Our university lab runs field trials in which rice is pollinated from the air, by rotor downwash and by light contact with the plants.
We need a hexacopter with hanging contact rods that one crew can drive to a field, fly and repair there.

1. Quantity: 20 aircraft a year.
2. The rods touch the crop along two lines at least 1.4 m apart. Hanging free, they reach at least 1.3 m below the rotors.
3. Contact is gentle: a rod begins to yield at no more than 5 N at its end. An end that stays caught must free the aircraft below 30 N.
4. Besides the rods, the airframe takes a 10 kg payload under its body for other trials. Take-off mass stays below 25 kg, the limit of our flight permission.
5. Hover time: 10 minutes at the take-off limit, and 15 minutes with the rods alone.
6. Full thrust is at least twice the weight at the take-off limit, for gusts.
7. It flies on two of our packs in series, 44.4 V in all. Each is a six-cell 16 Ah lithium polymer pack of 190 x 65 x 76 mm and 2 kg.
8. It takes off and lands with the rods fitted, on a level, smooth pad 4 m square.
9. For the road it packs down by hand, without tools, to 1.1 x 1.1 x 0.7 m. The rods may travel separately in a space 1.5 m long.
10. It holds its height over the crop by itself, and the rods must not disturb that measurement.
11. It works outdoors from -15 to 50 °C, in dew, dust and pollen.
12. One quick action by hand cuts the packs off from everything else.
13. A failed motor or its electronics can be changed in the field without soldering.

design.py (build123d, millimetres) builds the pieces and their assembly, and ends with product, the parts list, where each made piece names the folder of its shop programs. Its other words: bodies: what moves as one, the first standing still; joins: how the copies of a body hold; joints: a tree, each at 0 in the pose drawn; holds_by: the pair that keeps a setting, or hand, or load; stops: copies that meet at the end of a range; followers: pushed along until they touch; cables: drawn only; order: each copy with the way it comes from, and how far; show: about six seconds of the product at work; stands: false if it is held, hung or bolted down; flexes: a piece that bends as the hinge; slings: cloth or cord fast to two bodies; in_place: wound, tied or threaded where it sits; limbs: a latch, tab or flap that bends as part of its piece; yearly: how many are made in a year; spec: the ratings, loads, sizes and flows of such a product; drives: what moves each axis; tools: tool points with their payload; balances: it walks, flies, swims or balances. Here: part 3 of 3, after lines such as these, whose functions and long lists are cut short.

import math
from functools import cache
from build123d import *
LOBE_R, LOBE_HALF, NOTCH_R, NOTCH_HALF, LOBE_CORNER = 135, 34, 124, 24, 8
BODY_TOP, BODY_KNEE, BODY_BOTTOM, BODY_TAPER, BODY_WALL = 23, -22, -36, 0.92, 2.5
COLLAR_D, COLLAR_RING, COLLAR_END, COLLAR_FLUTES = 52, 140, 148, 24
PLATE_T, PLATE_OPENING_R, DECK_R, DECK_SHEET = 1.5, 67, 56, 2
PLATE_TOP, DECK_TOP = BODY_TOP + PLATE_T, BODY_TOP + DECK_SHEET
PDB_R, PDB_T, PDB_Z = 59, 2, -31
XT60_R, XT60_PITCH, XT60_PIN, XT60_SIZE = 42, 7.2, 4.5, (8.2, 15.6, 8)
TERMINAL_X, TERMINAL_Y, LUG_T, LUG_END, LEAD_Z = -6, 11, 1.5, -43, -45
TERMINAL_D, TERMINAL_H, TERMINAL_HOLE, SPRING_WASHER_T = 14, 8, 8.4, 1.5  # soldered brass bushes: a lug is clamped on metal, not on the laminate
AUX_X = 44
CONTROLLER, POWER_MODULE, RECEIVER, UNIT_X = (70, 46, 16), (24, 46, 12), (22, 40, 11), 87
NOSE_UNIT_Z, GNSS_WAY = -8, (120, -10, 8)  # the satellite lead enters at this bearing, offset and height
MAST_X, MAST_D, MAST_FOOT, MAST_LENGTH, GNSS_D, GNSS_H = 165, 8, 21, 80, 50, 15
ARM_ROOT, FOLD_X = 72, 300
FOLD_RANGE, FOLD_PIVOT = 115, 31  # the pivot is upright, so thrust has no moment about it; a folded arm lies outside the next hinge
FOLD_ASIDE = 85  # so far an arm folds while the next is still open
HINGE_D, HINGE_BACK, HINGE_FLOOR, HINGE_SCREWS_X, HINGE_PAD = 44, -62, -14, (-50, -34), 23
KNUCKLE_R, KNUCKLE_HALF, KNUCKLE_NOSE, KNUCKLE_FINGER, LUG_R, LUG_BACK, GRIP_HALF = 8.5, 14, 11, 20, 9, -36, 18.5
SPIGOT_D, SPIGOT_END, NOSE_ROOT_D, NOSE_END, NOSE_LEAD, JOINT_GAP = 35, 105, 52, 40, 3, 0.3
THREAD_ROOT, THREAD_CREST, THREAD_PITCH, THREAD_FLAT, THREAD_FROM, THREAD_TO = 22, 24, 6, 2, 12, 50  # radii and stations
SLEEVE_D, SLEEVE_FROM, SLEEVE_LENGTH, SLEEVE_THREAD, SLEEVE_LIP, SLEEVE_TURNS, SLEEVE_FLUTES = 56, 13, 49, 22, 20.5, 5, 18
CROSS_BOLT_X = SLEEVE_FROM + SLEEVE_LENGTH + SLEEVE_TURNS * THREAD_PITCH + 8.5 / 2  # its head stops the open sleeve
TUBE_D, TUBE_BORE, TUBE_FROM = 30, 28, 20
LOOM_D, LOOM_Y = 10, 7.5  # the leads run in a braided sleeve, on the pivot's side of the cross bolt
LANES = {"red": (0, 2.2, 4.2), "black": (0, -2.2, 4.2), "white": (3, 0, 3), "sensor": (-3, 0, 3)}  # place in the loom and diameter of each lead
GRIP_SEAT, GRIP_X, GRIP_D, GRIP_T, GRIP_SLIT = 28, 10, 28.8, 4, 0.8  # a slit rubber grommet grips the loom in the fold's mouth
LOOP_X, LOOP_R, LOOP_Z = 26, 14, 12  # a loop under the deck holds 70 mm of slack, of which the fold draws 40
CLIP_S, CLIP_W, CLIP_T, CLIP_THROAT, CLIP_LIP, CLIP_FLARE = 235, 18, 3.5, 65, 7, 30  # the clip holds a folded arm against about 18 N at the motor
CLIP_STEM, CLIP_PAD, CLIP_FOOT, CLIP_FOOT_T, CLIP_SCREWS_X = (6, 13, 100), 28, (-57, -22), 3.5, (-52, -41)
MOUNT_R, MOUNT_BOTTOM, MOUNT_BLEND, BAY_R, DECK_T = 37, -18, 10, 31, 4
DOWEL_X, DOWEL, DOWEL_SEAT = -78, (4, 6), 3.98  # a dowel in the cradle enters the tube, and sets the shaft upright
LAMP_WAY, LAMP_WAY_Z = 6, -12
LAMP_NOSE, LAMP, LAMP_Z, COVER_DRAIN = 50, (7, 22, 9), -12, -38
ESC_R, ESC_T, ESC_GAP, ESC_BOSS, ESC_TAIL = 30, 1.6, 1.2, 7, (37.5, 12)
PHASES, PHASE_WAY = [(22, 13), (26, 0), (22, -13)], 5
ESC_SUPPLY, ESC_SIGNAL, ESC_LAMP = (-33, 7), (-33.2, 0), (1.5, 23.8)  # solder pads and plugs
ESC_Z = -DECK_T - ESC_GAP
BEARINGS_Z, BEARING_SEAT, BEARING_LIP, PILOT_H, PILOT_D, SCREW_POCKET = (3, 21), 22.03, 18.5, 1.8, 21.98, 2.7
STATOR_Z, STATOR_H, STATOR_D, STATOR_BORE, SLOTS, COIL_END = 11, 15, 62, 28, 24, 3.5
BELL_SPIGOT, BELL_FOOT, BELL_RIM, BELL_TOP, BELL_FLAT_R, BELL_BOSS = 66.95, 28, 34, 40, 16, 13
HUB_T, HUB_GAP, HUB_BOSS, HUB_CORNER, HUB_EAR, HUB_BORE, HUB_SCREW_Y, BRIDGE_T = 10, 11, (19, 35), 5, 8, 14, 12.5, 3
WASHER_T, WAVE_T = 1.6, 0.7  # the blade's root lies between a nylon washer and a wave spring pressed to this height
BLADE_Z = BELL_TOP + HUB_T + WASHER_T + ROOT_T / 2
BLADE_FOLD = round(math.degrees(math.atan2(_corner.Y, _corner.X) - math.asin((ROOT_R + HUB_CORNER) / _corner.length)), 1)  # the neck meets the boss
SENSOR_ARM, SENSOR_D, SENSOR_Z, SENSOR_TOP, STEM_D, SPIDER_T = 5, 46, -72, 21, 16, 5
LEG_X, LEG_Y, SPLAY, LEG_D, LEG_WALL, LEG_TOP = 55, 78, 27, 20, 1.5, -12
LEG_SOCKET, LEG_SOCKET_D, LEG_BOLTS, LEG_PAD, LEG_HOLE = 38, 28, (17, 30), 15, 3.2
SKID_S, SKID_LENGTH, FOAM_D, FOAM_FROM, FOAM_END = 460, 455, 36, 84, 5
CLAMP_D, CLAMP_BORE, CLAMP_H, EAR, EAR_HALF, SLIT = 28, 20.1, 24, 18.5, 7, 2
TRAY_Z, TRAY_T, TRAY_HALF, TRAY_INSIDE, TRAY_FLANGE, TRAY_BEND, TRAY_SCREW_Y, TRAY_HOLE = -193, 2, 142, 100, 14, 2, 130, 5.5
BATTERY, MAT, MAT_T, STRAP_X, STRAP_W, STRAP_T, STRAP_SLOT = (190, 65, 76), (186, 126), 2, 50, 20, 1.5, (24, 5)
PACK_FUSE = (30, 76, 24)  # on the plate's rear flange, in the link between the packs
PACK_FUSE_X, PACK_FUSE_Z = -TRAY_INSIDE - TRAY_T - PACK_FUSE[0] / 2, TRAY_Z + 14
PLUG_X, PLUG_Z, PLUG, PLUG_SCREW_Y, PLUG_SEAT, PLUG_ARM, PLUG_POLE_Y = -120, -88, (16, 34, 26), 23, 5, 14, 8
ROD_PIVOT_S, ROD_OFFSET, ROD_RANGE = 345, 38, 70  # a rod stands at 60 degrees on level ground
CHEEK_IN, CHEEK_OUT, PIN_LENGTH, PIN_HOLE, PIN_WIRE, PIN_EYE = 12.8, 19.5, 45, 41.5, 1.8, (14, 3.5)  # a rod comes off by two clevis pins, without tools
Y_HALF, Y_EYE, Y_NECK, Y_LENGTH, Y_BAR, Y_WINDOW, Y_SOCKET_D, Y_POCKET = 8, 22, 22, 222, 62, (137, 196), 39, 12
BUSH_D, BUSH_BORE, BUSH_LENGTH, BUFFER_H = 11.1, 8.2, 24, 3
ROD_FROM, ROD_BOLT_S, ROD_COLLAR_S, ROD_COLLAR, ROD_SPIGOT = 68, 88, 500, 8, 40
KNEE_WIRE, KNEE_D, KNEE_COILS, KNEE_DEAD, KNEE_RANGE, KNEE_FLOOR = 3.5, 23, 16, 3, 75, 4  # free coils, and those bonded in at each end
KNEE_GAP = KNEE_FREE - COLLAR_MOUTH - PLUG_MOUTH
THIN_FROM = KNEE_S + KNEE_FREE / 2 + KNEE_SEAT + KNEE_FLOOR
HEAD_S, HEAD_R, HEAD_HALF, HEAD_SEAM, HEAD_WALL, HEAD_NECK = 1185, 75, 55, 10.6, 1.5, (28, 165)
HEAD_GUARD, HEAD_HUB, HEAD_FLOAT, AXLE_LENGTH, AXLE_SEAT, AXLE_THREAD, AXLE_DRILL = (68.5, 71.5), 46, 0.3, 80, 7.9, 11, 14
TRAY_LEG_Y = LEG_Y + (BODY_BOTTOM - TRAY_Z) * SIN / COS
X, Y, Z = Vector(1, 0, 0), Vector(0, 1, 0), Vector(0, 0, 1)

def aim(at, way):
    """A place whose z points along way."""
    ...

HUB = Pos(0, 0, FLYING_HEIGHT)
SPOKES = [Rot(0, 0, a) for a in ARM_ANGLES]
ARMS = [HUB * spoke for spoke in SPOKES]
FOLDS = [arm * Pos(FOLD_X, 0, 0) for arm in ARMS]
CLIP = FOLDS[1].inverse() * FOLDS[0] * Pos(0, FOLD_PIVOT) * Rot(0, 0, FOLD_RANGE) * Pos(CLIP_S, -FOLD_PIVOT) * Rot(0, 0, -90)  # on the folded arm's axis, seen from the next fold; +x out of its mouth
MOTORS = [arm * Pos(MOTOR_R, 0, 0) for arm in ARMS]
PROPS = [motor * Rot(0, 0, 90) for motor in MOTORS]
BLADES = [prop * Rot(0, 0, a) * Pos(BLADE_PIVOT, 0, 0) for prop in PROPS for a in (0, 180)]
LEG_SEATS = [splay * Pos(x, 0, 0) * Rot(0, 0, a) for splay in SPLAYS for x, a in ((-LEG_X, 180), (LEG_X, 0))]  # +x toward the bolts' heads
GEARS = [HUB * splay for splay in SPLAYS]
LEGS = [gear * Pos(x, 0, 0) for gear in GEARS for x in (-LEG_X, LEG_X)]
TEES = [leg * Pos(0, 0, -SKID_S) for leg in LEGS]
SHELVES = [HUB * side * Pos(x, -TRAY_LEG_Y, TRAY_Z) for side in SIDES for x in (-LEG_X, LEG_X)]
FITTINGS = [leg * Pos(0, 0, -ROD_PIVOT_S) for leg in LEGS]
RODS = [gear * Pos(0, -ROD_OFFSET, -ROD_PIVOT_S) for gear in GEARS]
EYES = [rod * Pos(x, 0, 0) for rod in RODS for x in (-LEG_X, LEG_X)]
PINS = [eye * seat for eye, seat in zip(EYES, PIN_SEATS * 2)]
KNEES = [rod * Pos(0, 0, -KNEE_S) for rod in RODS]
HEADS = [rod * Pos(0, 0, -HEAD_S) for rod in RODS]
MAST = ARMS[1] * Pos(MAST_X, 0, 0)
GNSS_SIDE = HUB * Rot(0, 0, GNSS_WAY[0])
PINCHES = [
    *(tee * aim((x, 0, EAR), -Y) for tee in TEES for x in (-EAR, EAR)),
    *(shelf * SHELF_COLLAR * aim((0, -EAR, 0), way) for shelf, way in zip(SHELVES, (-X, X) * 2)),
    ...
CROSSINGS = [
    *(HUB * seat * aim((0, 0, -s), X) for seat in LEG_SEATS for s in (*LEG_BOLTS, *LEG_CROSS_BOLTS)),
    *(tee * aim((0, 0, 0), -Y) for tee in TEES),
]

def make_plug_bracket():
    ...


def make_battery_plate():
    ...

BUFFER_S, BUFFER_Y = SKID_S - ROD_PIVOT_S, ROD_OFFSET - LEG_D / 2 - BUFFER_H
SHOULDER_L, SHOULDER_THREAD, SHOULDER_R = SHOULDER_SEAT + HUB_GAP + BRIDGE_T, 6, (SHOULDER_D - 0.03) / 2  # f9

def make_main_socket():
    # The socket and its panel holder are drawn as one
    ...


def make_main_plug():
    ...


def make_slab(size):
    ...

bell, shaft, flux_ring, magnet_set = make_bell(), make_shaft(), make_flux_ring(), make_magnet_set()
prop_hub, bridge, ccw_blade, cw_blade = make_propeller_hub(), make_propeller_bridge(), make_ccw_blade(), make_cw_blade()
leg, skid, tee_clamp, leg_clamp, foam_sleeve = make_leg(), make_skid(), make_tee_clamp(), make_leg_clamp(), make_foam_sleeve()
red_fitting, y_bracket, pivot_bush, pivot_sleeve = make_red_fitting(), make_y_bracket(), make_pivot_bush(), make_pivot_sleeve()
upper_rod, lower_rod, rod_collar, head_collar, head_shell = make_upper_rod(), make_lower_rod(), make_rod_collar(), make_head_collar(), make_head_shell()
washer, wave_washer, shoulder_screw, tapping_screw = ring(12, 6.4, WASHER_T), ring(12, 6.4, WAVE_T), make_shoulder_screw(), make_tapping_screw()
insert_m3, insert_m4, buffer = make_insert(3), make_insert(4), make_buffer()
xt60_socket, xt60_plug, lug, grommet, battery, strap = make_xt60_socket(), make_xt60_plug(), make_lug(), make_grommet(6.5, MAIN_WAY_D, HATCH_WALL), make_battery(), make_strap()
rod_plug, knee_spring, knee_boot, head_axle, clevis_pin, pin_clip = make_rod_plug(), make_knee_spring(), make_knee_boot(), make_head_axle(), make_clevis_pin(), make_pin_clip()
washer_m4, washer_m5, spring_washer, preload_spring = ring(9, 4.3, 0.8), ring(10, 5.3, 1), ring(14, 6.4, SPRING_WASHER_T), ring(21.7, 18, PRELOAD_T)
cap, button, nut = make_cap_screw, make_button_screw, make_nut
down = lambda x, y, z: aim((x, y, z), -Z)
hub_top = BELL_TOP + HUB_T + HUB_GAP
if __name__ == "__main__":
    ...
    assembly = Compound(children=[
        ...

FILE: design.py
        *[prop * down(0, 0, BEARINGS_Z[0]) * washer for prop in PROPS],  # Shaft washer
        *[prop * down(0, 0, BEARINGS_Z[0] - WASHER_T) * button(6, 10) for prop in PROPS],  # Shaft screw with thread lock
        *[prop * bell for prop in PROPS],  # Bell
        *[prop * flux_ring for prop in PROPS],  # Flux ring
        *[prop * magnet_set for prop in PROPS],  # Rotor magnets
        *[prop * Pos(0, 0, BELL_TOP) * prop_hub for prop in PROPS],  # Propeller hub
        *[prop * Pos(0, 0, hub_top) * bridge for prop in PROPS],  # Propeller bridge
        *[prop * Pos(0, y, hub_top + BRIDGE_T) * cap(4, 30) for prop in PROPS for y in (HUB_SCREW_Y, -HUB_SCREW_Y)],  # Hub screw with thread lock
        *[root * Pos(0, 0, BLADE_Z) * ccw_blade for k, root in enumerate(BLADES) if k % 4 < 2],  # CCW propeller blade
        *[root * Pos(0, 0, BLADE_Z) * cw_blade for k, root in enumerate(BLADES) if k % 4 > 1],  # CW propeller blade
        *[root * Pos(0, 0, BELL_TOP + HUB_T) * washer for root in BLADES],  # Thrust washer
        *[root * Pos(0, 0, hub_top - WAVE_T) * wave_washer for root in BLADES],  # Wave washer
        *[root * Pos(0, 0, hub_top + BRIDGE_T) * shoulder_screw for root in BLADES],  # Shoulder screw

        *[HUB * seat * leg for seat in LEG_SEATS],  # Leg
        *[crossing * Pos(0, 0, LEG_PAD) * cap(3, 35) for crossing in CROSSINGS],  # Leg bolt
        *[crossing * down(0, 0, -LEG_PAD) * nut(3) for crossing in CROSSINGS],  # Leg nut
        *[tee * tee_clamp for tee in TEES],  # T clamp
        *[gear * Pos(0, 0, -SKID_S) * skid for gear in GEARS],  # Skid
        *[gear * Pos(0, 0, -SKID_S) * aim(way * FOAM_FROM, way) * foam_sleeve for gear in GEARS for way in (-X, X)],  # Foam sleeve
        *[shelf * leg_clamp for shelf in SHELVES],  # Leg clamp
        *[shelf * down(0, TRAY_LEG_Y - TRAY_SCREW_Y, 0) * insert_m4 for shelf in SHELVES],  # Clamp insert
        *[shelf * down(0, TRAY_LEG_Y - TRAY_SCREW_Y, -TRAY_T) * button(4, 8) for shelf in SHELVES],  # Plate screw
        *[slit * Pos(0, 0, EAR_HALF) * cap(4, 20) for slit in PINCHES],  # Pinch screw
        *[slit * down(0, 0, -EAR_HALF) * nut(4) for slit in PINCHES],  # Pinch nut
        HUB * Pos(0, 0, TRAY_Z) * make_battery_plate(),  # Battery plate-1
        HUB * Pos(0, 0, TRAY_Z + MAT_T / 2) * make_slab((*MAT, MAT_T)),  # Battery mat-1
        HUB * Pos(PACK_FUSE_X, 0, PACK_FUSE_Z) * make_slab(PACK_FUSE),  # Pack fuse-1
        *[HUB * Pos(0, side * BATTERY[1] / 2, TRAY_Z + MAT_T) * battery for side in (1, -1)],  # Battery
        *[HUB * Pos(x, 0, TRAY_Z) * strap for x in (-STRAP_X, STRAP_X)],  # Battery strap
        HUB * make_plug_bracket(),  # Plug bracket-1
        HUB * Pos(PLUG_X, 0, PLUG_Z + PLUG_SEAT) * make_main_socket(),  # Main socket-1
        HUB * Pos(PLUG_X, 0, PLUG_Z + PLUG_SEAT) * make_main_plug(),  # Main plug-1
        *[HUB * Pos(PLUG_X, y, PLUG_Z + PLUG_SEAT + 2.5) * tapping_screw for y in (PLUG_SCREW_Y, -PLUG_SCREW_Y)],  # Socket screw

        *[fitting * red_fitting for fitting in FITTINGS],  # Rod fitting
        *[eye * aim((-BUSH_LENGTH / 2, 0, 0), X) * pivot_bush for eye in EYES],  # Pivot bush
        *[head * aim((0, 0, 0), way) * pivot_bush for head in HEADS for way in (X, -X)],  # Pivot bush
        *[pin * clevis_pin for pin in PINS],  # Rod pivot pin
        *[pin * Pos(0, 0, -PIN_HOLE) * pin_clip for pin in PINS],  # Pin clip
        *[rod * y_bracket for rod in RODS],  # Y bracket
        *[rod * aim((0, BUFFER_Y, -BUFFER_S), -Y) * buffer for rod in RODS],  # Buffer
        *[rod * upper_rod for rod in RODS],  # Upper rod
        *[rod * aim((0, -GRIP_HALF, -ROD_BOLT_S), -Y) * cap(5, 45) for rod in RODS],  # Rod cross bolt
        *[rod * aim((0, GRIP_HALF, -ROD_BOLT_S), Y) * nut(5) for rod in RODS],  # Rod cross nut
        *[rod * Pos(0, 0, -ROD_COLLAR_S) * rod_collar for rod in RODS],  # Rod collar
        *[knee * knee_spring for knee in KNEES],  # Knee spring
        *[rod * Pos(0, 0, -ROD_COLLAR_S - ROD_COLLAR - KNEE_GAP / 2) * knee_boot for rod in RODS],  # Knee boot
        *[rod * Pos(0, 0, -THIN_FROM) * rod_plug for rod in RODS],  # Rod plug
        *[rod * lower_rod for rod in RODS],  # Lower rod
        *[head * head_collar for head in HEADS],  # Head collar
        *[head * Rot(0, 0, a) * Plane.YZ.offset(HEAD_SEAM / 2).location * head_shell for head in HEADS for a in (0, 180)],  # Head shell
        *[head * aim((0, 0, 0), X) * head_axle for head in HEADS],  # Head axle
        *[head * aim(way * AXLE_LENGTH / 2, way) * washer_m4 for head in HEADS for way in (X, -X)],  # Head washer
        *[head * aim(way * (AXLE_LENGTH / 2 + 0.8), way) * button(4, 10) for head in HEADS for way in (X, -X)],  # Head screw
    ])


# ---------------------------------------------------------------- product
SIX = range(6)
SIDE_NAMES = ("near", "far")


def spot(place, x=0, y=0, z=0):
    return [round(v, 3) for v in (place * Pos(x, y, z)).position]


def toward(place, x, y, z):
    return [round(v, 6) for v in ((place * Pos(x, y, z)).position - place.position).normalized()]


def of(name, k, each=1):
    """The copies of a piece that belong to the k-th arm, leg or rod."""
    return [f"{name}-{k * each + j + 1}" for j in range(each)]


def one(name, k=0):
    return f"{name}-{k + 1}"


def blade(k, j):
    return one("CW propeller blade" if k % 2 else "CCW propeller blade", k // 2 * 2 + j)


def made(folder, material, finish):
    return {"folder": folder, "material": material, "finish": finish}


def unit(name, grams, finish="black plastic", **more):
    return {"bought": name, "grams": grams, "finish": finish, **more}


def thread(male, d, pitch, start, end):
    return [{"male": male, "d": d, "pitch": pitch, "from": [0, 0, start], "to": [0, 0, end]}]


def put(copies, place, way, travel, **more):
    return {"put": [copies] if isinstance(copies, str) else copies, "from": toward(place, *way), "travel": travel, **more}


def pinch(n):
    return [put(one("Pinch screw", n), PINCHES[n], Z, 22), put(one("Pinch nut", n), PINCHES[n], -Z, 8)]


def cross_bolt(n):
    return [put(one("Leg bolt", n), CROSSINGS[n], Z, 37), put(one("Leg nut", n), CROSSINGS[n], -Z, 8)]


def fold_first(k):
    """Before an arm folds, its blades lie along it and its sleeve is open."""
    return {f"blade {k + 1}a": 90, f"blade {k + 1}b": -90, f"lock {k + 1}": 360 * SLEEVE_TURNS}


def arm_bodies(k):
    return {
        f"arm {k + 1}": [c for name, each in (("Outer hinge half", 1), ("Outer arm", 1), ("Cable grommet", 1), ("Arm cross bolt", 1), ("Arm cross nut", 1), ("Motor mount", 1), ("Clamp cap", 1), ("Clamp screw", 4),
                                              ("Thermal pad", 1), ("Speed controller", 1), ("Controller screw", 3), ("Mount cover", 1), ("Arm lamp", 1), ("Stator carrier", 1), ("Motor screw with thread lock", 4),
                                              ("Stator", 1), ("Winding", 1), ("Bearing outer ring", 2), ("Outer spacer", 1), ("Preload spring", 1), ("Lock O-ring", 1), ("Mount dowel", 1), ("Potting", 1))
                         for c in of(name, k, each)]
        + ([*of("Accessory screw", 0, 4), "Sensor bracket-1", "Height sensor-1", "Sensor screw-1"] if k == SENSOR_ARM else of("Mount cover screw", k, 4)),
        f"sleeve {k + 1}": of("Lock sleeve", k),
        f"rotor {k + 1}": [c for name, each in (("Bell", 1), ("Flux ring", 1), ("Rotor magnets", 1), ("Motor shaft", 1), ("Shaft washer", 1), ("Shaft screw with thread lock", 1), ("Bearing inner ring", 2), ("Inner spacer", 1),
                                                ("Propeller hub", 1), ("Propeller bridge", 1), ("Hub screw with thread lock", 2), ("Thrust washer", 2), ("Wave washer", 2), ("Shoulder screw", 2)) for c in of(name, k, each)],
        f"blade {k + 1}a": [blade(k, 0)],
        f"blade {k + 1}b": [blade(k, 1)],
    }


def arm_joints(k):
    n, fold, following = k + 1, FOLDS[k], (k + 1) % 6
    after = fold_first(k) | fold_first(following) | {f"fold {following + 1}": FOLD_ASIDE}
    return [
        {"name": f"fold {n}", "type": "hinge", "on": "frame", "moves": f"arm {n}", "at": spot(fold, 0, FOLD_PIVOT), "axis": toward(fold, *Z), "range": [0, FOLD_RANGE], "after": after,
         "holds_by": [one("Arm clip", following), one("Outer arm", k)]},
        {"name": f"lock {n}", "type": "screw", "on": f"arm {n}", "moves": f"sleeve {n}", "at": spot(fold, THREAD_FROM), "axis": toward(fold, *X), "pitch": THREAD_PITCH, "range": [0, 360 * SLEEVE_TURNS],
         "holds_by": [one("Lock O-ring", k), one("Lock sleeve", k)]},
        {"name": f"rotor {n}", "type": "hinge", "on": f"arm {n}", "moves": f"rotor {n}", "at": spot(MOTORS[k], z=STATOR_Z), "axis": [0, 0, 1]},
        *({"name": f"blade {n}{side}", "type": "hinge", "on": f"rotor {n}", "moves": f"blade {n}{side}", "at": spot(BLADES[2 * k + j], z=BLADE_Z), "axis": [0, 0, 1], "range": [-BLADE_FOLD, BLADE_FOLD],
           "holds_by": [one("Wave washer", 2 * k + j), blade(k, j)]} for j, side in enumerate("ab")),
    ]


JAWS = [(f"clip {k + 1} {name} jaw", k, side) for k in SIX for name, side in (("upper", 1), ("lower", -1))]


def jaw(name, k, side):
    root, tip = side * (CLIP_STEM[1] / 2 + 0.5), side * TUBE_D
    return {"name": name, "of": one("Arm clip", k), "box": [[-TUBE_D, -CLIP_W, min(root, tip)], [TUBE_D, CLIP_W, max(root, tip)]],
            "at": spot(FOLDS[k] * CLIP, -TUBE_D / 2, 0, root), "axis": toward(FOLDS[k] * CLIP, 0, -side, 0), "range": [0, 10]}


def arm_stops(k):
    n, halves = k + 1, [one("Outer hinge half", k), one("Inner hinge half", k)]
    return [
        *({"joint": f"fold {n}", "at": at, "between": halves} for at in (0, FOLD_RANGE)),
        {"joint": f"lock {n}", "at": 0, "between": [one("Lock sleeve", k), halves[0]]},
        {"joint": f"lock {n}", "at": 360 * SLEEVE_TURNS, "between": [one("Lock sleeve", k), one("Arm cross bolt", k)]},
        *({"joint": f"blade {n}{side}", "at": at, "between": [blade(k, j), one("Propeller hub", k)]} for j, side in enumerate("ab") for at in (-BLADE_FOLD, BLADE_FOLD)),
    ]


def arm_joins(k):
    # Pad and lamp are self-adhesive, the potting bonds as it sets and the bearings sit in retaining compound (all "glue"); the arm plug holds by its sprung contacts ("press")
    pairs = [("Stator", "Stator carrier", "glue"), ("Flux ring", "Bell", "glue"), ("Rotor magnets", "Flux ring", "glue"), ("Motor shaft", "Bell", "press"), ("Thermal pad", "Motor mount", "glue"),
             ("Arm lamp", "Mount cover", "glue"), ("Clamp cap", "Outer arm", "clamp"), ("Motor mount", "Outer arm", "clamp"), ("Arm plug", "Arm socket", "press"),
             ("Potting", "Motor mount", "glue"), ("Mount dowel", "Motor mount", "press"), ("Pivot sleeve", "Inner hinge half", "press"),
             ("Cable grommet", "Outer hinge half", "press"), ("Inner hinge half", "Inner arm", "glue"), ("Outer hinge half", "Outer arm", "glue")]
    return [*([one(a, k), one(b, k), how] for a, b, how in pairs), *([c, one("Stator carrier", k), "glue"] for c in of("Bearing outer ring", k, 2)), [one("Arm socket", k), "Distribution board-1", "solder"], [one("Arm fuse", k), "Distribution board-1", "solder"]]

def arm_steps(k):
    """Motor, drive and arm are built on the bench, from the drive inward, so that its loom is fed through one open length at a time."""
    n, arm, fold = k + 1, ARMS[k], FOLDS[k]
    bearing = lambda j: [one("Bearing outer ring", 2 * k + j), one("Bearing inner ring", 2 * k + j)]
    up, down = (lambda copies, travel, way=way: put(copies, arm, way, travel) for way in (Z, -Z))
    cover = [{"group": "sensor", "steps": [{"put": ["Sensor bracket-1"]}, down("Height sensor-1", 10), up("Sensor screw-1", 40)]}, down("@sensor", 10), down(of("Accessory screw", 0, 4), 22)]
    return [
        {"group": f"bell {n}", "steps": [{"put": of("Bell", k)}, up(of("Motor shaft", k), 42), down(of("Flux ring", k), 32), down(of("Rotor magnets", k), 28)]},
        {"group": f"motor {n}", "steps": [{"put": of("Stator carrier", k)}, down(bearing(1), 29), down(of("Outer spacer", k), 23), down(of("Inner spacer", k), 23),
                                          down(of("Preload spring", k), 12), down(bearing(0), 11),
                                          up([one("Stator", k), one("Winding", k)], 22), up(f"@bell {n}", 30), down(of("Shaft washer", k), 4), down(of("Shaft screw with thread lock", k), 12)]},
        {"group": f"drive {n}", "steps": [{"put": of("Motor mount", k)}, up(of("Mount dowel", k), 20), up(f"@motor {n}", 8), down(of("Motor screw with thread lock", k, 4), 26),
                                          down(of("Thermal pad", k), 16), down(of("Speed controller", k), 16), down(of("Controller screw", k, 3), 26),
                                          {"put": of("Potting", k), "in_place": "poured"}, down(of("Mount cover", k), 16), put(of("Arm lamp", k), arm, X, 9),
                                          *(cover if k == SENSOR_ARM else [down(of("Mount cover screw", k, 4), 18)])]},
        {"group": f"root {n}", "steps": [{"put": of("Inner arm", k)}, *([put("Mast clamp-1", arm, X, 135), *pinch(len(PINCHES) - 1)] if k == 1 else []),
                                         put(of("Inner hinge half", k), arm, X, 50), up(of("Hinge screw", k, 2), 10), put(of("Arm clip", k), arm, -Y, 10), put(of("Clip screw", k, 2), arm, -Y, 12)]},
        {"group": f"boom {n}", "steps": [{"put": of("Outer hinge half", k)}, put(of("Lock O-ring", k), arm, X, 52),
                                         put(of("Lock sleeve", k), arm, X, SPIGOT_END - THREAD_FROM + 2, lead=THREAD_PITCH, at=spot(fold)),
                                         put(of("Outer arm", k), arm, X, SPIGOT_END - TUBE_FROM + 2), up(of("Arm cross bolt", k), 47), down(of("Arm cross nut", k), 10),
                                         down(f"@drive {n}", 60), up(of("Clamp cap", k), 18), up(of("Clamp screw", k, 4), 12), put(of("Cable grommet", k), arm, -X, 16),
                                         put(f"@root {n}", arm, -X, 70, aside={one("Lock sleeve", k): spot(SPOKES[k], SLEEVE_TURNS * THREAD_PITCH)}),
                                         up(of("Pivot sleeve", k), 44), up(one("Fold washer", 2 * k), 10), up(of("Fold bolt", k), 52), down(one("Fold washer", 2 * k + 1), 10), down(of("Fold nut", k), 10)]},
        put(f"@boom {n}", arm, X, COLLAR_END - ARM_ROOT + 2),
    ]


def propeller_steps(k):
    up = lambda copies, travel: put(copies, HUB, Z, travel)
    return [{"group": f"propeller {k + 1}", "steps": [{"put": of("Propeller hub", k)}, up(of("Thrust washer", k, 2), 12), up([blade(k, 0), blade(k, 1)], 25), up(of("Wave washer", k, 2), 5),
                                                      up(of("Propeller bridge", k), 5), up(of("Shoulder screw", k, 2), 26)]},
            up(f"@propeller {k + 1}", 6), up(of("Hub screw with thread lock", k, 2), 32)]


def gear_steps():
    """The plug bracket slides up the first rear leg and the second passes through it; the other clamps follow from below, each up to its bolt."""
    steps = [{"group": "inlet", "steps": [{"put": ["Plug bracket-1"]}, put("Main socket-1", HUB, Z, 22), put(of("Socket screw", 0, 2), HUB, Z, 12)]}]
    for k, leg in enumerate(LEGS):
        steps += [put(one("Leg", k), leg, -Z, LEG_SOCKET - LEG_TOP + 60), *cross_bolt(4 * k), *cross_bolt(4 * k + 1)]
        if k == 0:
            steps += [put("@inlet", leg, -Z, SKID_S - 40)]
    steps += [*pinch(20), *pinch(21)]
    for k, leg in enumerate(LEGS):
        steps += [{"group": f"leg clamp {k + 1}", "steps": [{"put": of("Leg clamp", k)}, put(of("Clamp insert", k), HUB, -Z, 8)]}, put(f"@leg clamp {k + 1}", leg, -Z, 330), *cross_bolt(4 * k + 2),
                  put(of("Rod fitting", k), leg, -Z, 200), *cross_bolt(4 * k + 3)]
    for k, gear in enumerate(GEARS):
        steps += [put(of("T clamp", k, 2), gear, -Z, 40), put(of("Skid", k), gear, X, SKID_LENGTH), *cross_bolt(16 + 2 * k), *cross_bolt(17 + 2 * k),
                  *(step for n in range(4 * k, 4 * k + 4) for step in pinch(n)), put(one("Foam sleeve", 2 * k), gear, -X, 150), put(one("Foam sleeve", 2 * k + 1), gear, X, 150)]
    return steps


def rod_steps(k):
    """The fittings are pinched last, once the pinned bracket has lined them up."""
    rod, name = RODS[k], SIDE_NAMES[k]
    eyes, halves = ([(2 * k + j, way) for j, way in enumerate(ways)] for ways in ((-X, X), (X, -X)))
    return [
        {"group": f"{name} head", "steps": [{"put": of("Head collar", k)}, *(put(one("Pivot bush", 4 + n), rod, way, 28) for n, way in halves), put(of("Head axle", k), rod, X, 66),
                                            *(put(one(piece, n), rod, way, 40) for piece in ("Head shell", "Head washer", "Head screw") for n, way in halves)]},
        {"group": f"{name} tool", "steps": [{"put": of("Y bracket", k)}, *(put(one("Pivot bush", n), rod, way, 28) for n, way in eyes),
                                            put(of("Buffer", k), rod, Y, 5), put(of("Upper rod", k), rod, -Z, Y_LENGTH - ROD_FROM + 2), put(of("Rod cross bolt", k), rod, -Y, 47), put(of("Rod cross nut", k), rod, Y, 10),
                                            *(put(of(piece, k), rod, -Z, 70) for piece in ("Rod collar", "Knee spring", "Knee boot", "Rod plug", "Lower rod")), put(f"@{name} head", rod, -Z, 72)]},
        put(f"@{name} tool", rod, -Y, 40),
        *(step for n, _ in eyes for step in (put(one("Rod pivot pin", n), PINS[n], Z, 47), put(one("Pin clip", n), PINS[n], -X, 17))),
        *(step for n in range(12 + 4 * k, 16 + 4 * k) for step in pinch(n)),
    ]


def lead(d, colour, *stations):
    """A cable through stations (body, place, point, direction)."""
    return {"d": d, "finish": f"{colour} rubber", "through": [[body, spot(place, *point), toward(place, *way)] for body, place, point, way in stations]}


def along_arm(k, y=0, z=0):
    """A place in the loom: it slides in the inner arm, is gripped behind the fold, and passes beside the cross bolt."""
    body = f"arm {k + 1}"
    return [("frame", ARMS[k], (ARM_ROOT + 10, LOOM_Y + y, z), X), ("frame", FOLDS[k], (HINGE_FLOOR, LOOM_Y - 1 + y, z), X), (body, FOLDS[k], (GRIP_X, LOOM_Y - 1 + y, z), X),
            (body, FOLDS[k], (CROSS_BOLT_X, LOOM_Y + y, z), X), (body, MOTORS[k], (-150, LOOM_Y + y, z), X)]


def slack_loop(k, lane):
    """Half round under the deck, and out into the arm."""
    y, z, _ = LANES[lane]
    turn = [("frame", ARMS[k] * Pos(LOOP_X, 0, LOOP_Z + z) * Rot(0, 0, a), (LOOP_R + y, 0, 0), -Y) for a in (270, 180, 90)]
    return [*turn, *along_arm(k, y, z)]


def to_controller(place, y, side, at):
    """Up between deck and top plate, and into the flight controller: on an end (side x) or a flank (side y), at that offset."""
    edge = (side.X * CONTROLLER[0] / 2, at) if side.X else (at, side.Y * CONTROLLER[1] / 2)
    return [("frame", place, ((DECK_R + PLATE_OPENING_R) / 2, y, BODY_TOP), Z), ("frame", HUB, (*edge, UNIT_LEAD_Z), -side)]


UNIT_LEAD_Z, ESC_FACE, PLUG_TOP = DECK_TOP + 8, ESC_Z - ESC_T, PDB_Z + PDB_T + 3 * XT60_SIZE[2]
CONTROLLER_PORTS = [(X, 17), (Y, 0), (-X, 17), (-X, -17), (-Y, 0), (X, -17)]


def backward(stations):
    return [(body, place, point, -Vector(way)) for body, place, point, way in reversed(stations)]


def arm_cables(k):
    body, arm, motor = f"arm {k + 1}", ARMS[k], MOTORS[k]
    return [
        *(lead(LANES[colour][2], colour, ("frame", arm, (XT60_R, side * XT60_PITCH / 2, PLUG_TOP), Z), *slack_loop(k, colour),
               (body, motor, (-55, side * ESC_SUPPLY[1], ESC_FACE - 2.1), X), (body, motor, (ESC_SUPPLY[0], side * ESC_SUPPLY[1], ESC_FACE - 2.1), X))
          for side, colour in ((1, "red"), (-1, "black"))),
        lead(LANES["white"][2], "white", *backward(to_controller(arm, -8, *CONTROLLER_PORTS[k])), *slack_loop(k, "white"),
             (body, motor, (-100, 4, 5), (1, -0.2, 0)), (body, motor, (-52, 0, ESC_FACE - 1.6), X), (body, motor, (*ESC_SIGNAL, ESC_FACE - 1.6), X)),
        lead(LOOM_D, "black", *along_arm(k)),  # the braided sleeve
        *(lead(2.5, "black", (body, motor, (*p, STATOR_Z - COIL_END), -Z), (body, motor, (*p, ESC_Z), -Z)) for p in PHASES),
        *(lead(1, colour, (body, motor, (ESC_LAMP[0] + dy, ESC_LAMP[1], ESC_FACE), -Z), (body, motor, (ESC_LAMP[0] + 5 + dy, ESC_LAMP[1] - 6, LAMP_WAY_Z - 2.5), (0.3, -1, 0)),
               (body, motor, (BAY_R - 2, dy, LAMP_WAY_Z - 2.5), X), (body, motor, (LAMP_NOSE - LAMP[0], dy, LAMP_WAY_Z - 2.5), X)) for dy, colour in ((0.5, "green"), (-0.5, "black"))),
    ]


def body_cables():
    frame = lambda point, way, place=HUB: ("frame", place, point, way)
    tail, gnss, sensor = HUB * Rot(0, 0, 180), GNSS_SIDE, MOTORS[SENSOR_ARM]
    seat, rear = PLUG_Z + PLUG_SEAT, -BATTERY[0] / 2
    return [
        *(cable for side, colour in ((1, "red"), (-1, "black")) for cable in (
            lead(6.5, colour, frame((rear, 2 * side * PLUG_POLE_Y, TRAY_Z + 45), -X), frame((PLUG_X, side * PLUG_POLE_Y, seat - PLUG[2] / 2 - 20), Z)),
            lead(6.5, colour, frame((PLUG_X, side * PLUG_POLE_Y, seat + PLUG[2] / 2), Z), frame((PLUG_X + 26, side * TERMINAL_Y, LEAD_Z), X), frame((LUG_END, side * TERMINAL_Y, LEAD_Z), X)))),
        *(lead(6.5, "black", frame((rear, side * 60, TRAY_Z + 17), -X), frame((PACK_FUSE_X, side * PACK_FUSE[1] / 2, PACK_FUSE_Z), -Y * side)) for side in (1, -1)),
        *(lead(2, colour, frame((AUX_X, y, PDB_Z + PDB_T), Z), frame((61, y - 6, BODY_TOP - 3), Z), frame((UNIT_X - POWER_MODULE[0] / 2, y - 6, PLATE_TOP + 5), X)) for y, colour in ((2.5, "red"), (-2.5, "black"))),
        lead(3, "black", frame((UNIT_X - POWER_MODULE[0] / 2, 10, UNIT_LEAD_Z), -X), frame((CONTROLLER[0] / 2, 10, UNIT_LEAD_Z), -X)),
        lead(3, "black", frame((RECEIVER[0] / 2 - UNIT_X, 7, UNIT_LEAD_Z), X), frame((-CONTROLLER[0] / 2, 7, UNIT_LEAD_Z), X)),
        *(lead(3, "black", frame((NOTCH_R, 0, NOSE_UNIT_Z), -X, place), frame((74, 0, NOSE_UNIT_Z), -X, place), *to_controller(place, 3, side, 3 * side.X)) for place, side in ((HUB, X), (tail, -X))),
        lead(3, "black", frame((-GNSS_D / 2, 0, MAST_FOOT + MAST_LENGTH + 5), -X, MAST), frame((-27, 22, 75), (0.2, 0.5, -1), MAST), frame((NOTCH_R + 17, GNSS_WAY[1], GNSS_WAY[2] + 17), -Z, gnss),
             frame((NOTCH_R + 2, *GNSS_WAY[1:]), -X, gnss), frame((72, *GNSS_WAY[1:]), -X, gnss), *to_controller(gnss, GNSS_WAY[1], Y, -14)),
        lead(LANES["sensor"][2], "black", *backward(to_controller(ARMS[SENSOR_ARM], -4, X, -12)), *slack_loop(SENSOR_ARM, "sensor"),
             *((f"arm {SENSOR_ARM + 1}", sensor, point, way) for point, way in (((DOWEL_X, 0, -9), (1, 0, -0.15)), ((-48, 0, -11.8), X), ((COVER_DRAIN, 0, MOUNT_BOTTOM - 1), (0.4, 0, -1)),
                                                                                ((-16, 0, SENSOR_Z + 16.5), (0.7, 0, -1))))),
    ]


def spin(turns):
    return {f"rotor {k + 1}": 360 * turns * (-1) ** k for k in SIX}


def rods(angle, trailed=0, rolled=0):
    return {f"{name} {joint}": value for name in SIDE_NAMES for joint, value in (("rod", angle), ("knee", trailed), ("head", rolled))}


def rod_bodies(k):
    name, upper = SIDE_NAMES[k], ("Y bracket", "Buffer", "Upper rod", "Rod cross bolt", "Rod cross nut", "Rod collar")
    return {f"{name} rod": [*(one(piece, k) for piece in upper), *of("Pivot bush", k, 2)],
            f"{name} lower rod": [*(one(piece, k) for piece in ("Knee spring", "Knee boot", "Rod plug", "Lower rod", "Head collar")), *of("Pivot bush", 2 + k, 2)],
            f"{name} head": [one("Head axle", k), *(c for piece in ("Head shell", "Head washer", "Head screw") for c in of(piece, k, 2))]}


AL, ZICRAL, BLACK, ANODISED = "aluminium 6061-T6", "aluminium 7075-T6", "black plastic", "black anodised aluminium"
CARBON = {"material": "carbon fibre", "finish": "black plastic"}
STATOR = "outrunner stator 6215, 24 slots, wound for 170 rpm/V at 12S, 60 A peak"

product = {
    "name": "Hexacopter pollination drone with two hanging rods",
    "yearly": 20,  # a university lab's field-trial machines
    "pieces": {
        "Centre body": made("centre_body", "PA12", BLACK),
        "Top plate": made("top_plate", ZICRAL, ANODISED),
        "Controller deck": made("controller_deck", "phenolic laminate", BLACK),
        "Canopy": made("canopy", "ASA", "#22b8ee plastic"),
        "Distribution board": made("distribution_board", "FR4", "green"),
        "Board cover": made("board_cover", "PA12", BLACK),
        "Mast clamp": made("mast_clamp", "PA12", BLACK),
        "Mast": made("mast", AL, ANODISED),
        "Inner arm": made("inner_arm", AL, ANODISED),
        "Inner hinge half": made("inner_hinge", "PA12", BLACK),
        "Outer hinge half": made("outer_hinge", "PA12", BLACK),
        "Lock sleeve": made("lock_sleeve", "PA12", BLACK),
        "Arm clip": made("arm_clip", "PA12", BLACK),
        "Pivot sleeve": made("pivot_sleeve", "stainless steel 303", "stainless steel"),
        "Cable grommet": made("cable_grommet", "rubber EPDM", "black rubber"),
        "Motor mount": made("motor_mount", AL, ANODISED),
        "Clamp cap": made("clamp_cap", AL, ANODISED),
        "Mount cover": made("mount_cover", "PA12", BLACK),
        "Speed controller": made("speed_controller", "FR4", "green"),
        "Stator carrier": made("stator_carrier", AL, ANODISED),
        "Outer spacer": made("outer_spacer", AL, "aluminium"),
        "Inner spacer": made("inner_spacer", "stainless steel 303", "stainless steel"),
        "Motor shaft": made("motor_shaft", "stainless steel 303", "stainless steel"),
        "Bell": made("bell", AL, ANODISED),
        "Flux ring": made("flux_ring", "mild steel S235", "black paint"),
        "Propeller hub": made("propeller_hub", ZICRAL, ANODISED),
        "Propeller bridge": made("propeller_bridge", ZICRAL, ANODISED),
        "Sensor bracket": made("sensor_bracket", "PETG", "white plastic"),
        "Leg": made("leg", ZICRAL, ANODISED),
        "Skid": made("skid", ZICRAL, ANODISED),
        "T clamp": made("tee_clamp", "PA12", BLACK),
        "Leg clamp": made("leg_clamp", "PA12", BLACK),
        "Battery plate": made("battery_plate", "aluminium 5052-H32", "aluminium"),
        "Plug bracket": made("plug_bracket", "PA12", BLACK),
        "Rod fitting": made("rod_fitting", "PETG", "#e0304a plastic"),
        "Y bracket": made("y_bracket", "PA12", "white plastic"),
        "Pivot bush": made("pivot_bush", "acetal (POM)", "white plastic"),
        "Rod collar": made("rod_collar", "PA12", "white plastic"),
        "Rod plug": made("rod_plug", "PA12", "white plastic"),
        "Head axle": made("head_axle", AL, ANODISED),
        "Head collar": made("head_collar", "PA12", "white plastic"),
        "Head shell": made("head_shell", "PA12", "#6fe3f5 plastic"),
        "Outer arm": unit("roll-wrapped carbon fibre tube 30 x 28, 336 long, cross-drilled", 48, **CARBON),
        "Upper rod": unit("roll-wrapped carbon fibre tube 30 x 28, 432 long, cross-drilled", 61, **CARBON),
        "Lower rod": unit("roll-wrapped carbon fibre tube 20 x 18, 522 long, cross-drilled", 48, **CARBON),
        "Stator": unit(STATOR, 148, "steel", material="electrical steel"),
        "Winding": unit(STATOR, 75, "copper", material="copper"),
        "Rotor magnets": unit("outrunner rotor magnet ring 67 x 63 x 15, 28 poles N45SH", 40, "nickel", material="neodymium"),
        # Sealed bearings (2RS); balls and seals are not drawn
        "Bearing outer ring": {"bought": "BEARING 6900"},
        "Bearing inner ring": {"bought": "BEARING 6900"},
        "CCW propeller blade": unit("folding propeller blade 24 x 8 inch, anticlockwise, carbon-filled nylon", 42, "dark grey plastic", material="PA6-GF30"),
        "CW propeller blade": unit("folding propeller blade 24 x 8 inch, clockwise, carbon-filled nylon", 42, "dark grey plastic", material="PA6-GF30"),
        "Shoulder screw": unit("shoulder screw 6 f9 x 18, M5, class 12.9, zinc flake, thread lock", 7, "zinc steel", material="alloy steel 42CrMo4",
                               threads=thread(True, 5, 0.8, -SHOULDER_L, -SHOULDER_L - SHOULDER_THREAD)),
        "Thrust washer": {"bought": "NYLON M6"},
        "Wave washer": unit("wave spring washer 6.4 x 12, free height 1.5, 40 N/mm", 0.1, "stainless steel", material="stainless spring steel 301", flexible=True),  # drawn without its waves
        "Preload spring": unit("bearing preload wave washer 18 x 21.7, free height 2.5, 20 N/mm", 0.3, "stainless steel", material="stainless spring steel 301", flexible=True),  # drawn without its waves
        "Thermal pad": unit("thermal gap pad 36 x 10 x 1.5, 6 W/mK, self-adhesive", 1.5, "grey rubber", material="silicone"),
        "Potting": unit("soft silicone potting compound, thermally conductive, 15 ml", 22, "dark grey rubber", material="silicone"),
        "Arm lamp": unit("navigation LED module 12 V 1 W", 3, "green plastic"),
        "Flight controller": unit("flight controller 5 V 3 W with inertial sensor and barometer", 75, "dark grey plastic"),
        "Power module": unit("power module, 60 V in, 5 V 3 A and 12 V out, with voltage sensor", 28),
        "Radio receiver": unit("radio receiver and video link 2.4 GHz, 5 V 2 W", 18),
        "Satellite receiver": unit("GNSS receiver with compass, 5 V 0.5 W", 36, "light grey plastic"),
        "Camera": unit("forward camera 12 V 1 W", 14),
        "Status lamp": unit("status LED module 5 V 0.5 W", 6, "white plastic"),
        "Height sensor": unit("laser altimeter 5 V 1 W, CAN", 45, threads=thread(False, 4, 0.7, SENSOR_TOP, SENSOR_TOP - 8)),
        "Battery": unit("lithium polymer battery 6S 22.2 V 16 Ah 30C, flight pack with balance lead", 1980, "#8a96b4 plastic"),
        "Battery mat": unit("self-adhesive non-slip foam pad 186 x 126 x 2", 6, "black foam", material="foam"),
        "Battery strap": unit("hook-and-loop strap 20 mm", 12, "dark grey fabric", material="fabric", flexible=True),
        "Main socket": unit("QS8 anti-spark socket, 110 A, 300 A peak", 24),
        "Main plug": unit("QS8 anti-spark plug, 110 A, 300 A peak", 24, "yellow plastic"),
        "Arm socket": unit("XT60 board socket, 30 A, 60 A peak", 4, "yellow plastic"),
        "Arm plug": unit("XT60 plug, 30 A, 60 A peak", 4, "yellow plastic"),
        "Arm fuse": unit("slow plug-in fuse 60 A 58 V, with board holder", 6, "yellow plastic"),
        "Pack fuse": unit("slow bolt-down fuse 300 A 70 V, in a closed holder 76 x 30 x 24", 75),
        "Terminal bush": unit("solder-in terminal bush M6, tinned brass, 300 A peak", 9, "tin", material="brass C360", threads=thread(False, 6, 1, -TERMINAL_H, PDB_T + 0.5)),
        "Terminal washer": unit("conical spring washer DIN 6796 M6", 1.4, "zinc steel", material="spring steel"),  # drawn pressed flat
        "Ring lug": unit("cranked ring lug M6 for 8 AWG, sleeved", 8, "tin", material="copper"),
        "Grommet": unit("cable grommet 6.5 x 9 x 2", 0.4, "black rubber", material="rubber EPDM"),
        "Small grommet": unit("cable grommet 3 x 6 x 2.5", 0.2, "black rubber", material="rubber EPDM"),
        "Foam sleeve": unit("foam end sleeve 36 x 150 for 20 mm tube", 13, "black foam", material="foam"),
        "Knee spring": unit("close-wound spring, stainless, wire 3.5 x 23 outside, 22 coils, initial tension 130 N", 102, "stainless steel", material="stainless spring steel 301"),
        "Knee boot": unit("rubber bellows 30 x 40, 55 long", 7, "white rubber", material="rubber EPDM"),
        "Rod pivot pin": unit("clevis pin ISO 2341 B 8 x 45, stainless", 21, "stainless steel", material="stainless steel 304"),
        "Pin clip": unit("R-clip 1.8 for 8 mm pins, stainless", 1.3, "stainless steel", material="stainless spring steel 301", flexible=True),
        "Lock O-ring": {"bought": "ORING 36x3", "material": "rubber EPDM"},
        "Mount dowel": {"bought": "ISO2338 4x6", "finish": "stainless steel"},
        "Fold washer": {"bought": "ISO7089 M5"},
        "Head washer": {"bought": "ISO7089 M4"},
        "Buffer": {"bought": "FOOT 10x3"},
        "Clamp insert": {"bought": "INSERT M4x6"},
        "Shaft washer": {"bought": "ISO7089 M6"},
        # Every steel screw in a tapped hole or an insert carries dry thread lock; the nuts lock themselves
        **{name: {"bought": size} for size, names in {
            "INSERT M3x6": ["Body insert"],
            "ISO7380 M3x6": ["Controller screw", "Motor screw with thread lock"],
            "ISO7380 M3x8": ["Canopy screw", "Deck screw"],
            "ISO7380 M3x10": ["Hinge screw"],
            "ISO7380 M3x16": ["Mount cover screw"],
            "ISO7380 M3x20": ["Accessory screw"],
            "ISO7380 M4x8": ["Plate screw"],
            "ISO7380 M4x10": ["Sensor screw", "Head screw"],
            "ISO7380 M6x10": ["Shaft screw with thread lock", "Terminal screw"],
            "ISO4762 M3x10": ["Clamp screw"],
            "ISO4762 M3x12": ["Arm screw"],
            "ISO4762 M3x35": ["Leg bolt"],
            "ISO4762 M4x20": ["Pinch screw"],
            "ISO4762 M4x30": ["Hub screw with thread lock"],
            "ISO4762 M5x45": ["Arm cross bolt", "Rod cross bolt"],
            "ISO4762 M5x50": ["Fold bolt"],
            "ISO10511 M3": ["Leg nut"],
            "ISO10511 M4": ["Pinch nut"],
            "ISO7040 M5": ["Fold nut", "Arm cross nut", "Rod cross nut"],
            "TAPPING 2.9x9.5": ["Board screw", "Board cover screw", "Socket screw", "Clip screw"],
        }.items() for name in names},
    },
    "bodies": {
        "frame": ["Centre body-1"],
        **{name: copies for k in SIX for name, copies in arm_bodies(k).items()},
        **{name: copies for k in range(2) for name, copies in rod_bodies(k).items()},
    },
    # Inserts are melted in and the main plug holds by its sprung contacts (both "press"); the electronic units, the pack fuse and the mat sit on
    # foam tape ("glue"); the straps close by hook and loop ("tie")
    "joins": [
        *(join for k in SIX for join in arm_joins(k)),
        *([c, "Centre body-1", "press"] for c in of("Body insert", 0, 10)),
        *([f"{a}-1", f"{b}-1", "glue"] for a, b in (("Flight controller", "Controller deck"), ("Power module", "Top plate"), ("Radio receiver", "Top plate"), ("Camera", "Centre body"), ("Status lamp", "Centre body"),
                                                    ("Mast", "Mast clamp"), ("Satellite receiver", "Mast"), ("Battery mat", "Battery plate"), ("Pack fuse", "Battery plate"))),
        ["Mast clamp-1", "Inner arm-2", "clamp"], ["Plug bracket-1", "Leg-1", "clamp"], ["Plug bracket-1", "Leg-4", "clamp"], ["Main plug-1", "Main socket-1", "press"],
        *([c, "Distribution board-1", "solder"] for c in of("Terminal bush", 0, 2)),
        *([c, "Board cover-1", "snap"] for c in of("Grommet", 0, 2)), ["Small grommet-1", "Centre body-1", "snap"],
        *([one(piece, k), one("Leg", k), "clamp"] for piece in ("T clamp", "Leg clamp", "Rod fitting") for k in range(4)),
        *(join for k in range(4) for join in ([one("T clamp", k), one("Skid", k // 2), "clamp"], [one("Foam sleeve", k), one("Skid", k // 2), "press"],
                                              [one("Clamp insert", k), one("Leg clamp", k), "press"], [one("Pivot bush", k), one("Y bracket", k // 2), "press"],
                                              [one("Pivot bush", 4 + k), one("Head collar", k // 2), "press"], [one("Head shell", k), one("Head axle", k // 2), "press"],
                                              [one("Pin clip", k), one("Rod pivot pin", k), "clamp"])),
        *([strap, pack, "tie"] for strap in of("Battery strap", 0, 2) for pack in of("Battery", 0, 2)),
        *([one(a, k), one(b, k), how] for k in range(2) for a, b, how in (("Buffer", "Y bracket", "glue"), ("Rod collar", "Upper rod", "glue"), ("Rod plug", "Lower rod", "glue"), ("Head collar", "Lower rod", "snap"))),
        *([one(a, k), one(b, k), "glue"] for k in range(2) for a in ("Knee spring", "Knee boot") for b in ("Rod collar", "Rod plug")),
    ],
    "joints": [
        *(joint for k in SIX for joint in arm_joints(k)),
        *({"name": f"{name} rod", "type": "hinge", "on": "frame", "moves": f"{name} rod", "at": spot(rod), "axis": toward(rod, *-X), "range": [0, ROD_RANGE],
           "holds_by": "load"} for name, rod in zip(SIDE_NAMES, RODS)),  # its own weight holds a rod on its buffer, and crop or ground lifts it
        *({"name": f"{name} knee", "type": "hinge", "on": f"{name} rod", "moves": f"{name} lower rod", "at": spot(KNEES[k], 0, (KNEE_D - KNEE_WIRE) / 2), "axis": toward(KNEES[k], 0, (-1) ** k, 0), "range": [-KNEE_RANGE, KNEE_RANGE],
           "flexes": one("Knee spring", k)} for k, name in enumerate(SIDE_NAMES)),  # the spring bends sideways too
        *({"name": f"{name} head", "type": "hinge", "on": f"{name} lower rod", "moves": f"{name} head", "at": spot(head), "axis": toward(head, *X)} for name, head in zip(SIDE_NAMES, HEADS)),
    ],
    "stops": [
        *(stop for k in SIX for stop in arm_stops(k)),
        *({"joint": f"{name} rod", "at": at, "between": pair} for k, name in enumerate(SIDE_NAMES)
          for at, pair in ((0, [one("Buffer", k), one("Skid", k)]), (ROD_RANGE, [one("Y bracket", k), one("Rod fitting", 2 * k)]))),
    ],
    "limbs": [jaw(*j) for j in JAWS],
    "followers": [{"joint": name, "between": [name, one("Outer arm", (k - 1) % 6)], "toward": -1} for name, k, _ in JAWS],
    "slings": [[one("Knee boot", k), f"{name} rod", f"{name} lower rod"] for k, name in enumerate(SIDE_NAMES)],
    # Each rotor: 26 N at 2750 rpm in hover, 41 N at 3400 rpm at the take-off limit of 24.9 kg, 110 N at 5600 rpm and 3 N m; the speed is the controller's limit
    "drives": [{"joint": f"rotor {k + 1}", "by": [one("Stator", k), one("Rotor magnets", k)], "rated": 1.5, "peak": 3, "speed": 36000, "brake": False} for k in SIX],
    "tools": [{"on": "Battery plate-1", "at": spot(HUB, z=TRAY_Z - TRAY_T), "payload_kg": 8.7}],
    "balances": True,
    "stands": False,
    # Rails
    #   44.4 V (50.4 V full), 35 A in hover, 65 A fully loaded, 300 A peak: two 480 A packs in series with a slow 300 A fuse between them, main plug, 8 AWG leads, distribution board.
    #     Pulling the plug cuts everything. The fuse blows only on a dead short, which stops all rotors anyway; short of that,
    #     each controller limits and reports its own current, and the flight controller adds these up and lands at 42 V.
    #     Each pack unplugs from a series harness; its plugs and balance leads are drawn as plain leads
    #   44.4 V, 6 A in hover and 50 A peak for each motor: slow 60 A fuse, XT60 plug, two 12 AWG leads through the arm, speed controller, three phase leads to the winding.
    #   12 V, 0.2 A and 3.3 V, 0.05 A: two step-down converters on each speed controller, for its gate drivers and the arm lamp (green and black leads), and its processor.
    #   44.4 V, 1 A, fused: from the distribution board to the power module, which feeds the flight controller.
    #   5 V and 12 V, 2 A: from the flight controller, in each unit's own four-core lead, to radio, satellite receiver, camera, status lamp and height sensor.
    # Signals: a white lead from outputs 1 to 6 to each speed controller. The motors have no brake or encoder; the stop switch is on the transmitter.
    "cables": [*(cable for k in SIX for cable in arm_cables(k)), *body_cables()],
    # The leads have no steps: a drive's are soldered to its controller before the potting, the phase leads threaded long and then trimmed. Its plugs
    # pass beside the cross bolt and the grommet is slit, so a drive is changed whole, with its loom and without solder.
    # The arms are propped up, so that every tenon bears on the top plate, while the arm screws are tightened.
    # The main leads pass their grommets before the socket is soldered on. Each bell is balanced with putty in its pocket
    "order": [
        {"put": ["Centre body-1"]},
        put(of("Body insert", 0, 10), HUB, Z, 8),
        {"group": "board", "steps": [{"put": ["Distribution board-1"]}, put(of("Arm socket", 0, 6), HUB, Z, 5), put(of("Arm fuse", 0, 6), HUB, Z, 5), put(of("Terminal bush", 0, 2), HUB, -Z, 5),
                                     put(of("Ring lug", 0, 2), HUB, -Z, 5), put(of("Terminal washer", 0, 2), HUB, -Z, 15), put(of("Terminal screw", 0, 2), HUB, -Z, 28)]},
        put("@board", HUB, -Z, 60), put(of("Board screw", 0, 4), HUB, -Z, 18),
        {"group": "cover", "steps": [{"put": ["Board cover-1"]}, put(of("Grommet", 0, 2), HUB, -X, 6)]},
        put("@cover", HUB, -Z, 25), put(of("Board cover screw", 0, 4), HUB, -Z, 25),
        put("Camera-1", HUB, X, 15), put("Status lamp-1", HUB, -X, 15), put("Small grommet-1", GNSS_SIDE, X, 6),
        *(step for k in SIX for step in arm_steps(k)),
        put(of("Arm plug", 0, 6), HUB, Z, 50), put("Top plate-1", HUB, Z, 20), put(of("Arm screw", 0, 12), HUB, Z, 12),
        put("Controller deck-1", HUB, Z, 10), put(of("Deck screw", 0, 4), HUB, Z, 10), put(["Flight controller-1", "Power module-1", "Radio receiver-1"], HUB, Z, 10),
        put("Canopy-1", HUB, Z, 30), put(of("Canopy screw", 0, 6), HUB, Z, 10), put("Mast-1", HUB, Z, 20), put("Satellite receiver-1", HUB, Z, 14),
        *gear_steps(),
        {"group": "pack", "steps": [{"put": ["Battery plate-1"]}, put("Pack fuse-1", HUB, -X, 15), put("Battery mat-1", HUB, Z, 15), put("Battery-1", HUB, Z, 15), put("Battery-2", HUB, Z, 15), {"put": of("Battery strap", 0, 2), "in_place": "tied"}]},
        put("@pack", HUB, -Z, 350), put(of("Plate screw", 0, 4), HUB, -Z, 10), *(step for n in range(8, 12) for step in pinch(n)), put("Main plug-1", HUB, -Z, 12),
        *(step for k in SIX for step in propeller_steps(k)),
        *(step for k in range(2) for step in rod_steps(k)),
    ],
    "show": [
        {"move": spin(3) | rods(12, trailed=25), "seconds": 1.2, "steady": True},
        {"move": spin(6) | rods(0), "seconds": 1.2, "steady": True},
        {"move": spin(9) | rods(60, rolled=550), "seconds": 1.4, "steady": True},
        {"move": {name: value for k in SIX for name, value in fold_first(k).items()}, "seconds": 1},
        {"move": {f"fold {k + 1}": FOLD_RANGE for k in SIX}, "seconds": 1.4},
    ],
    "spec": {"grams": 16200, "volts": 44.4, "watts": 2900, "run_hours": 0.17, "use": "outdoor", "celsius": [-15, 50], "rpm": 3400},
}
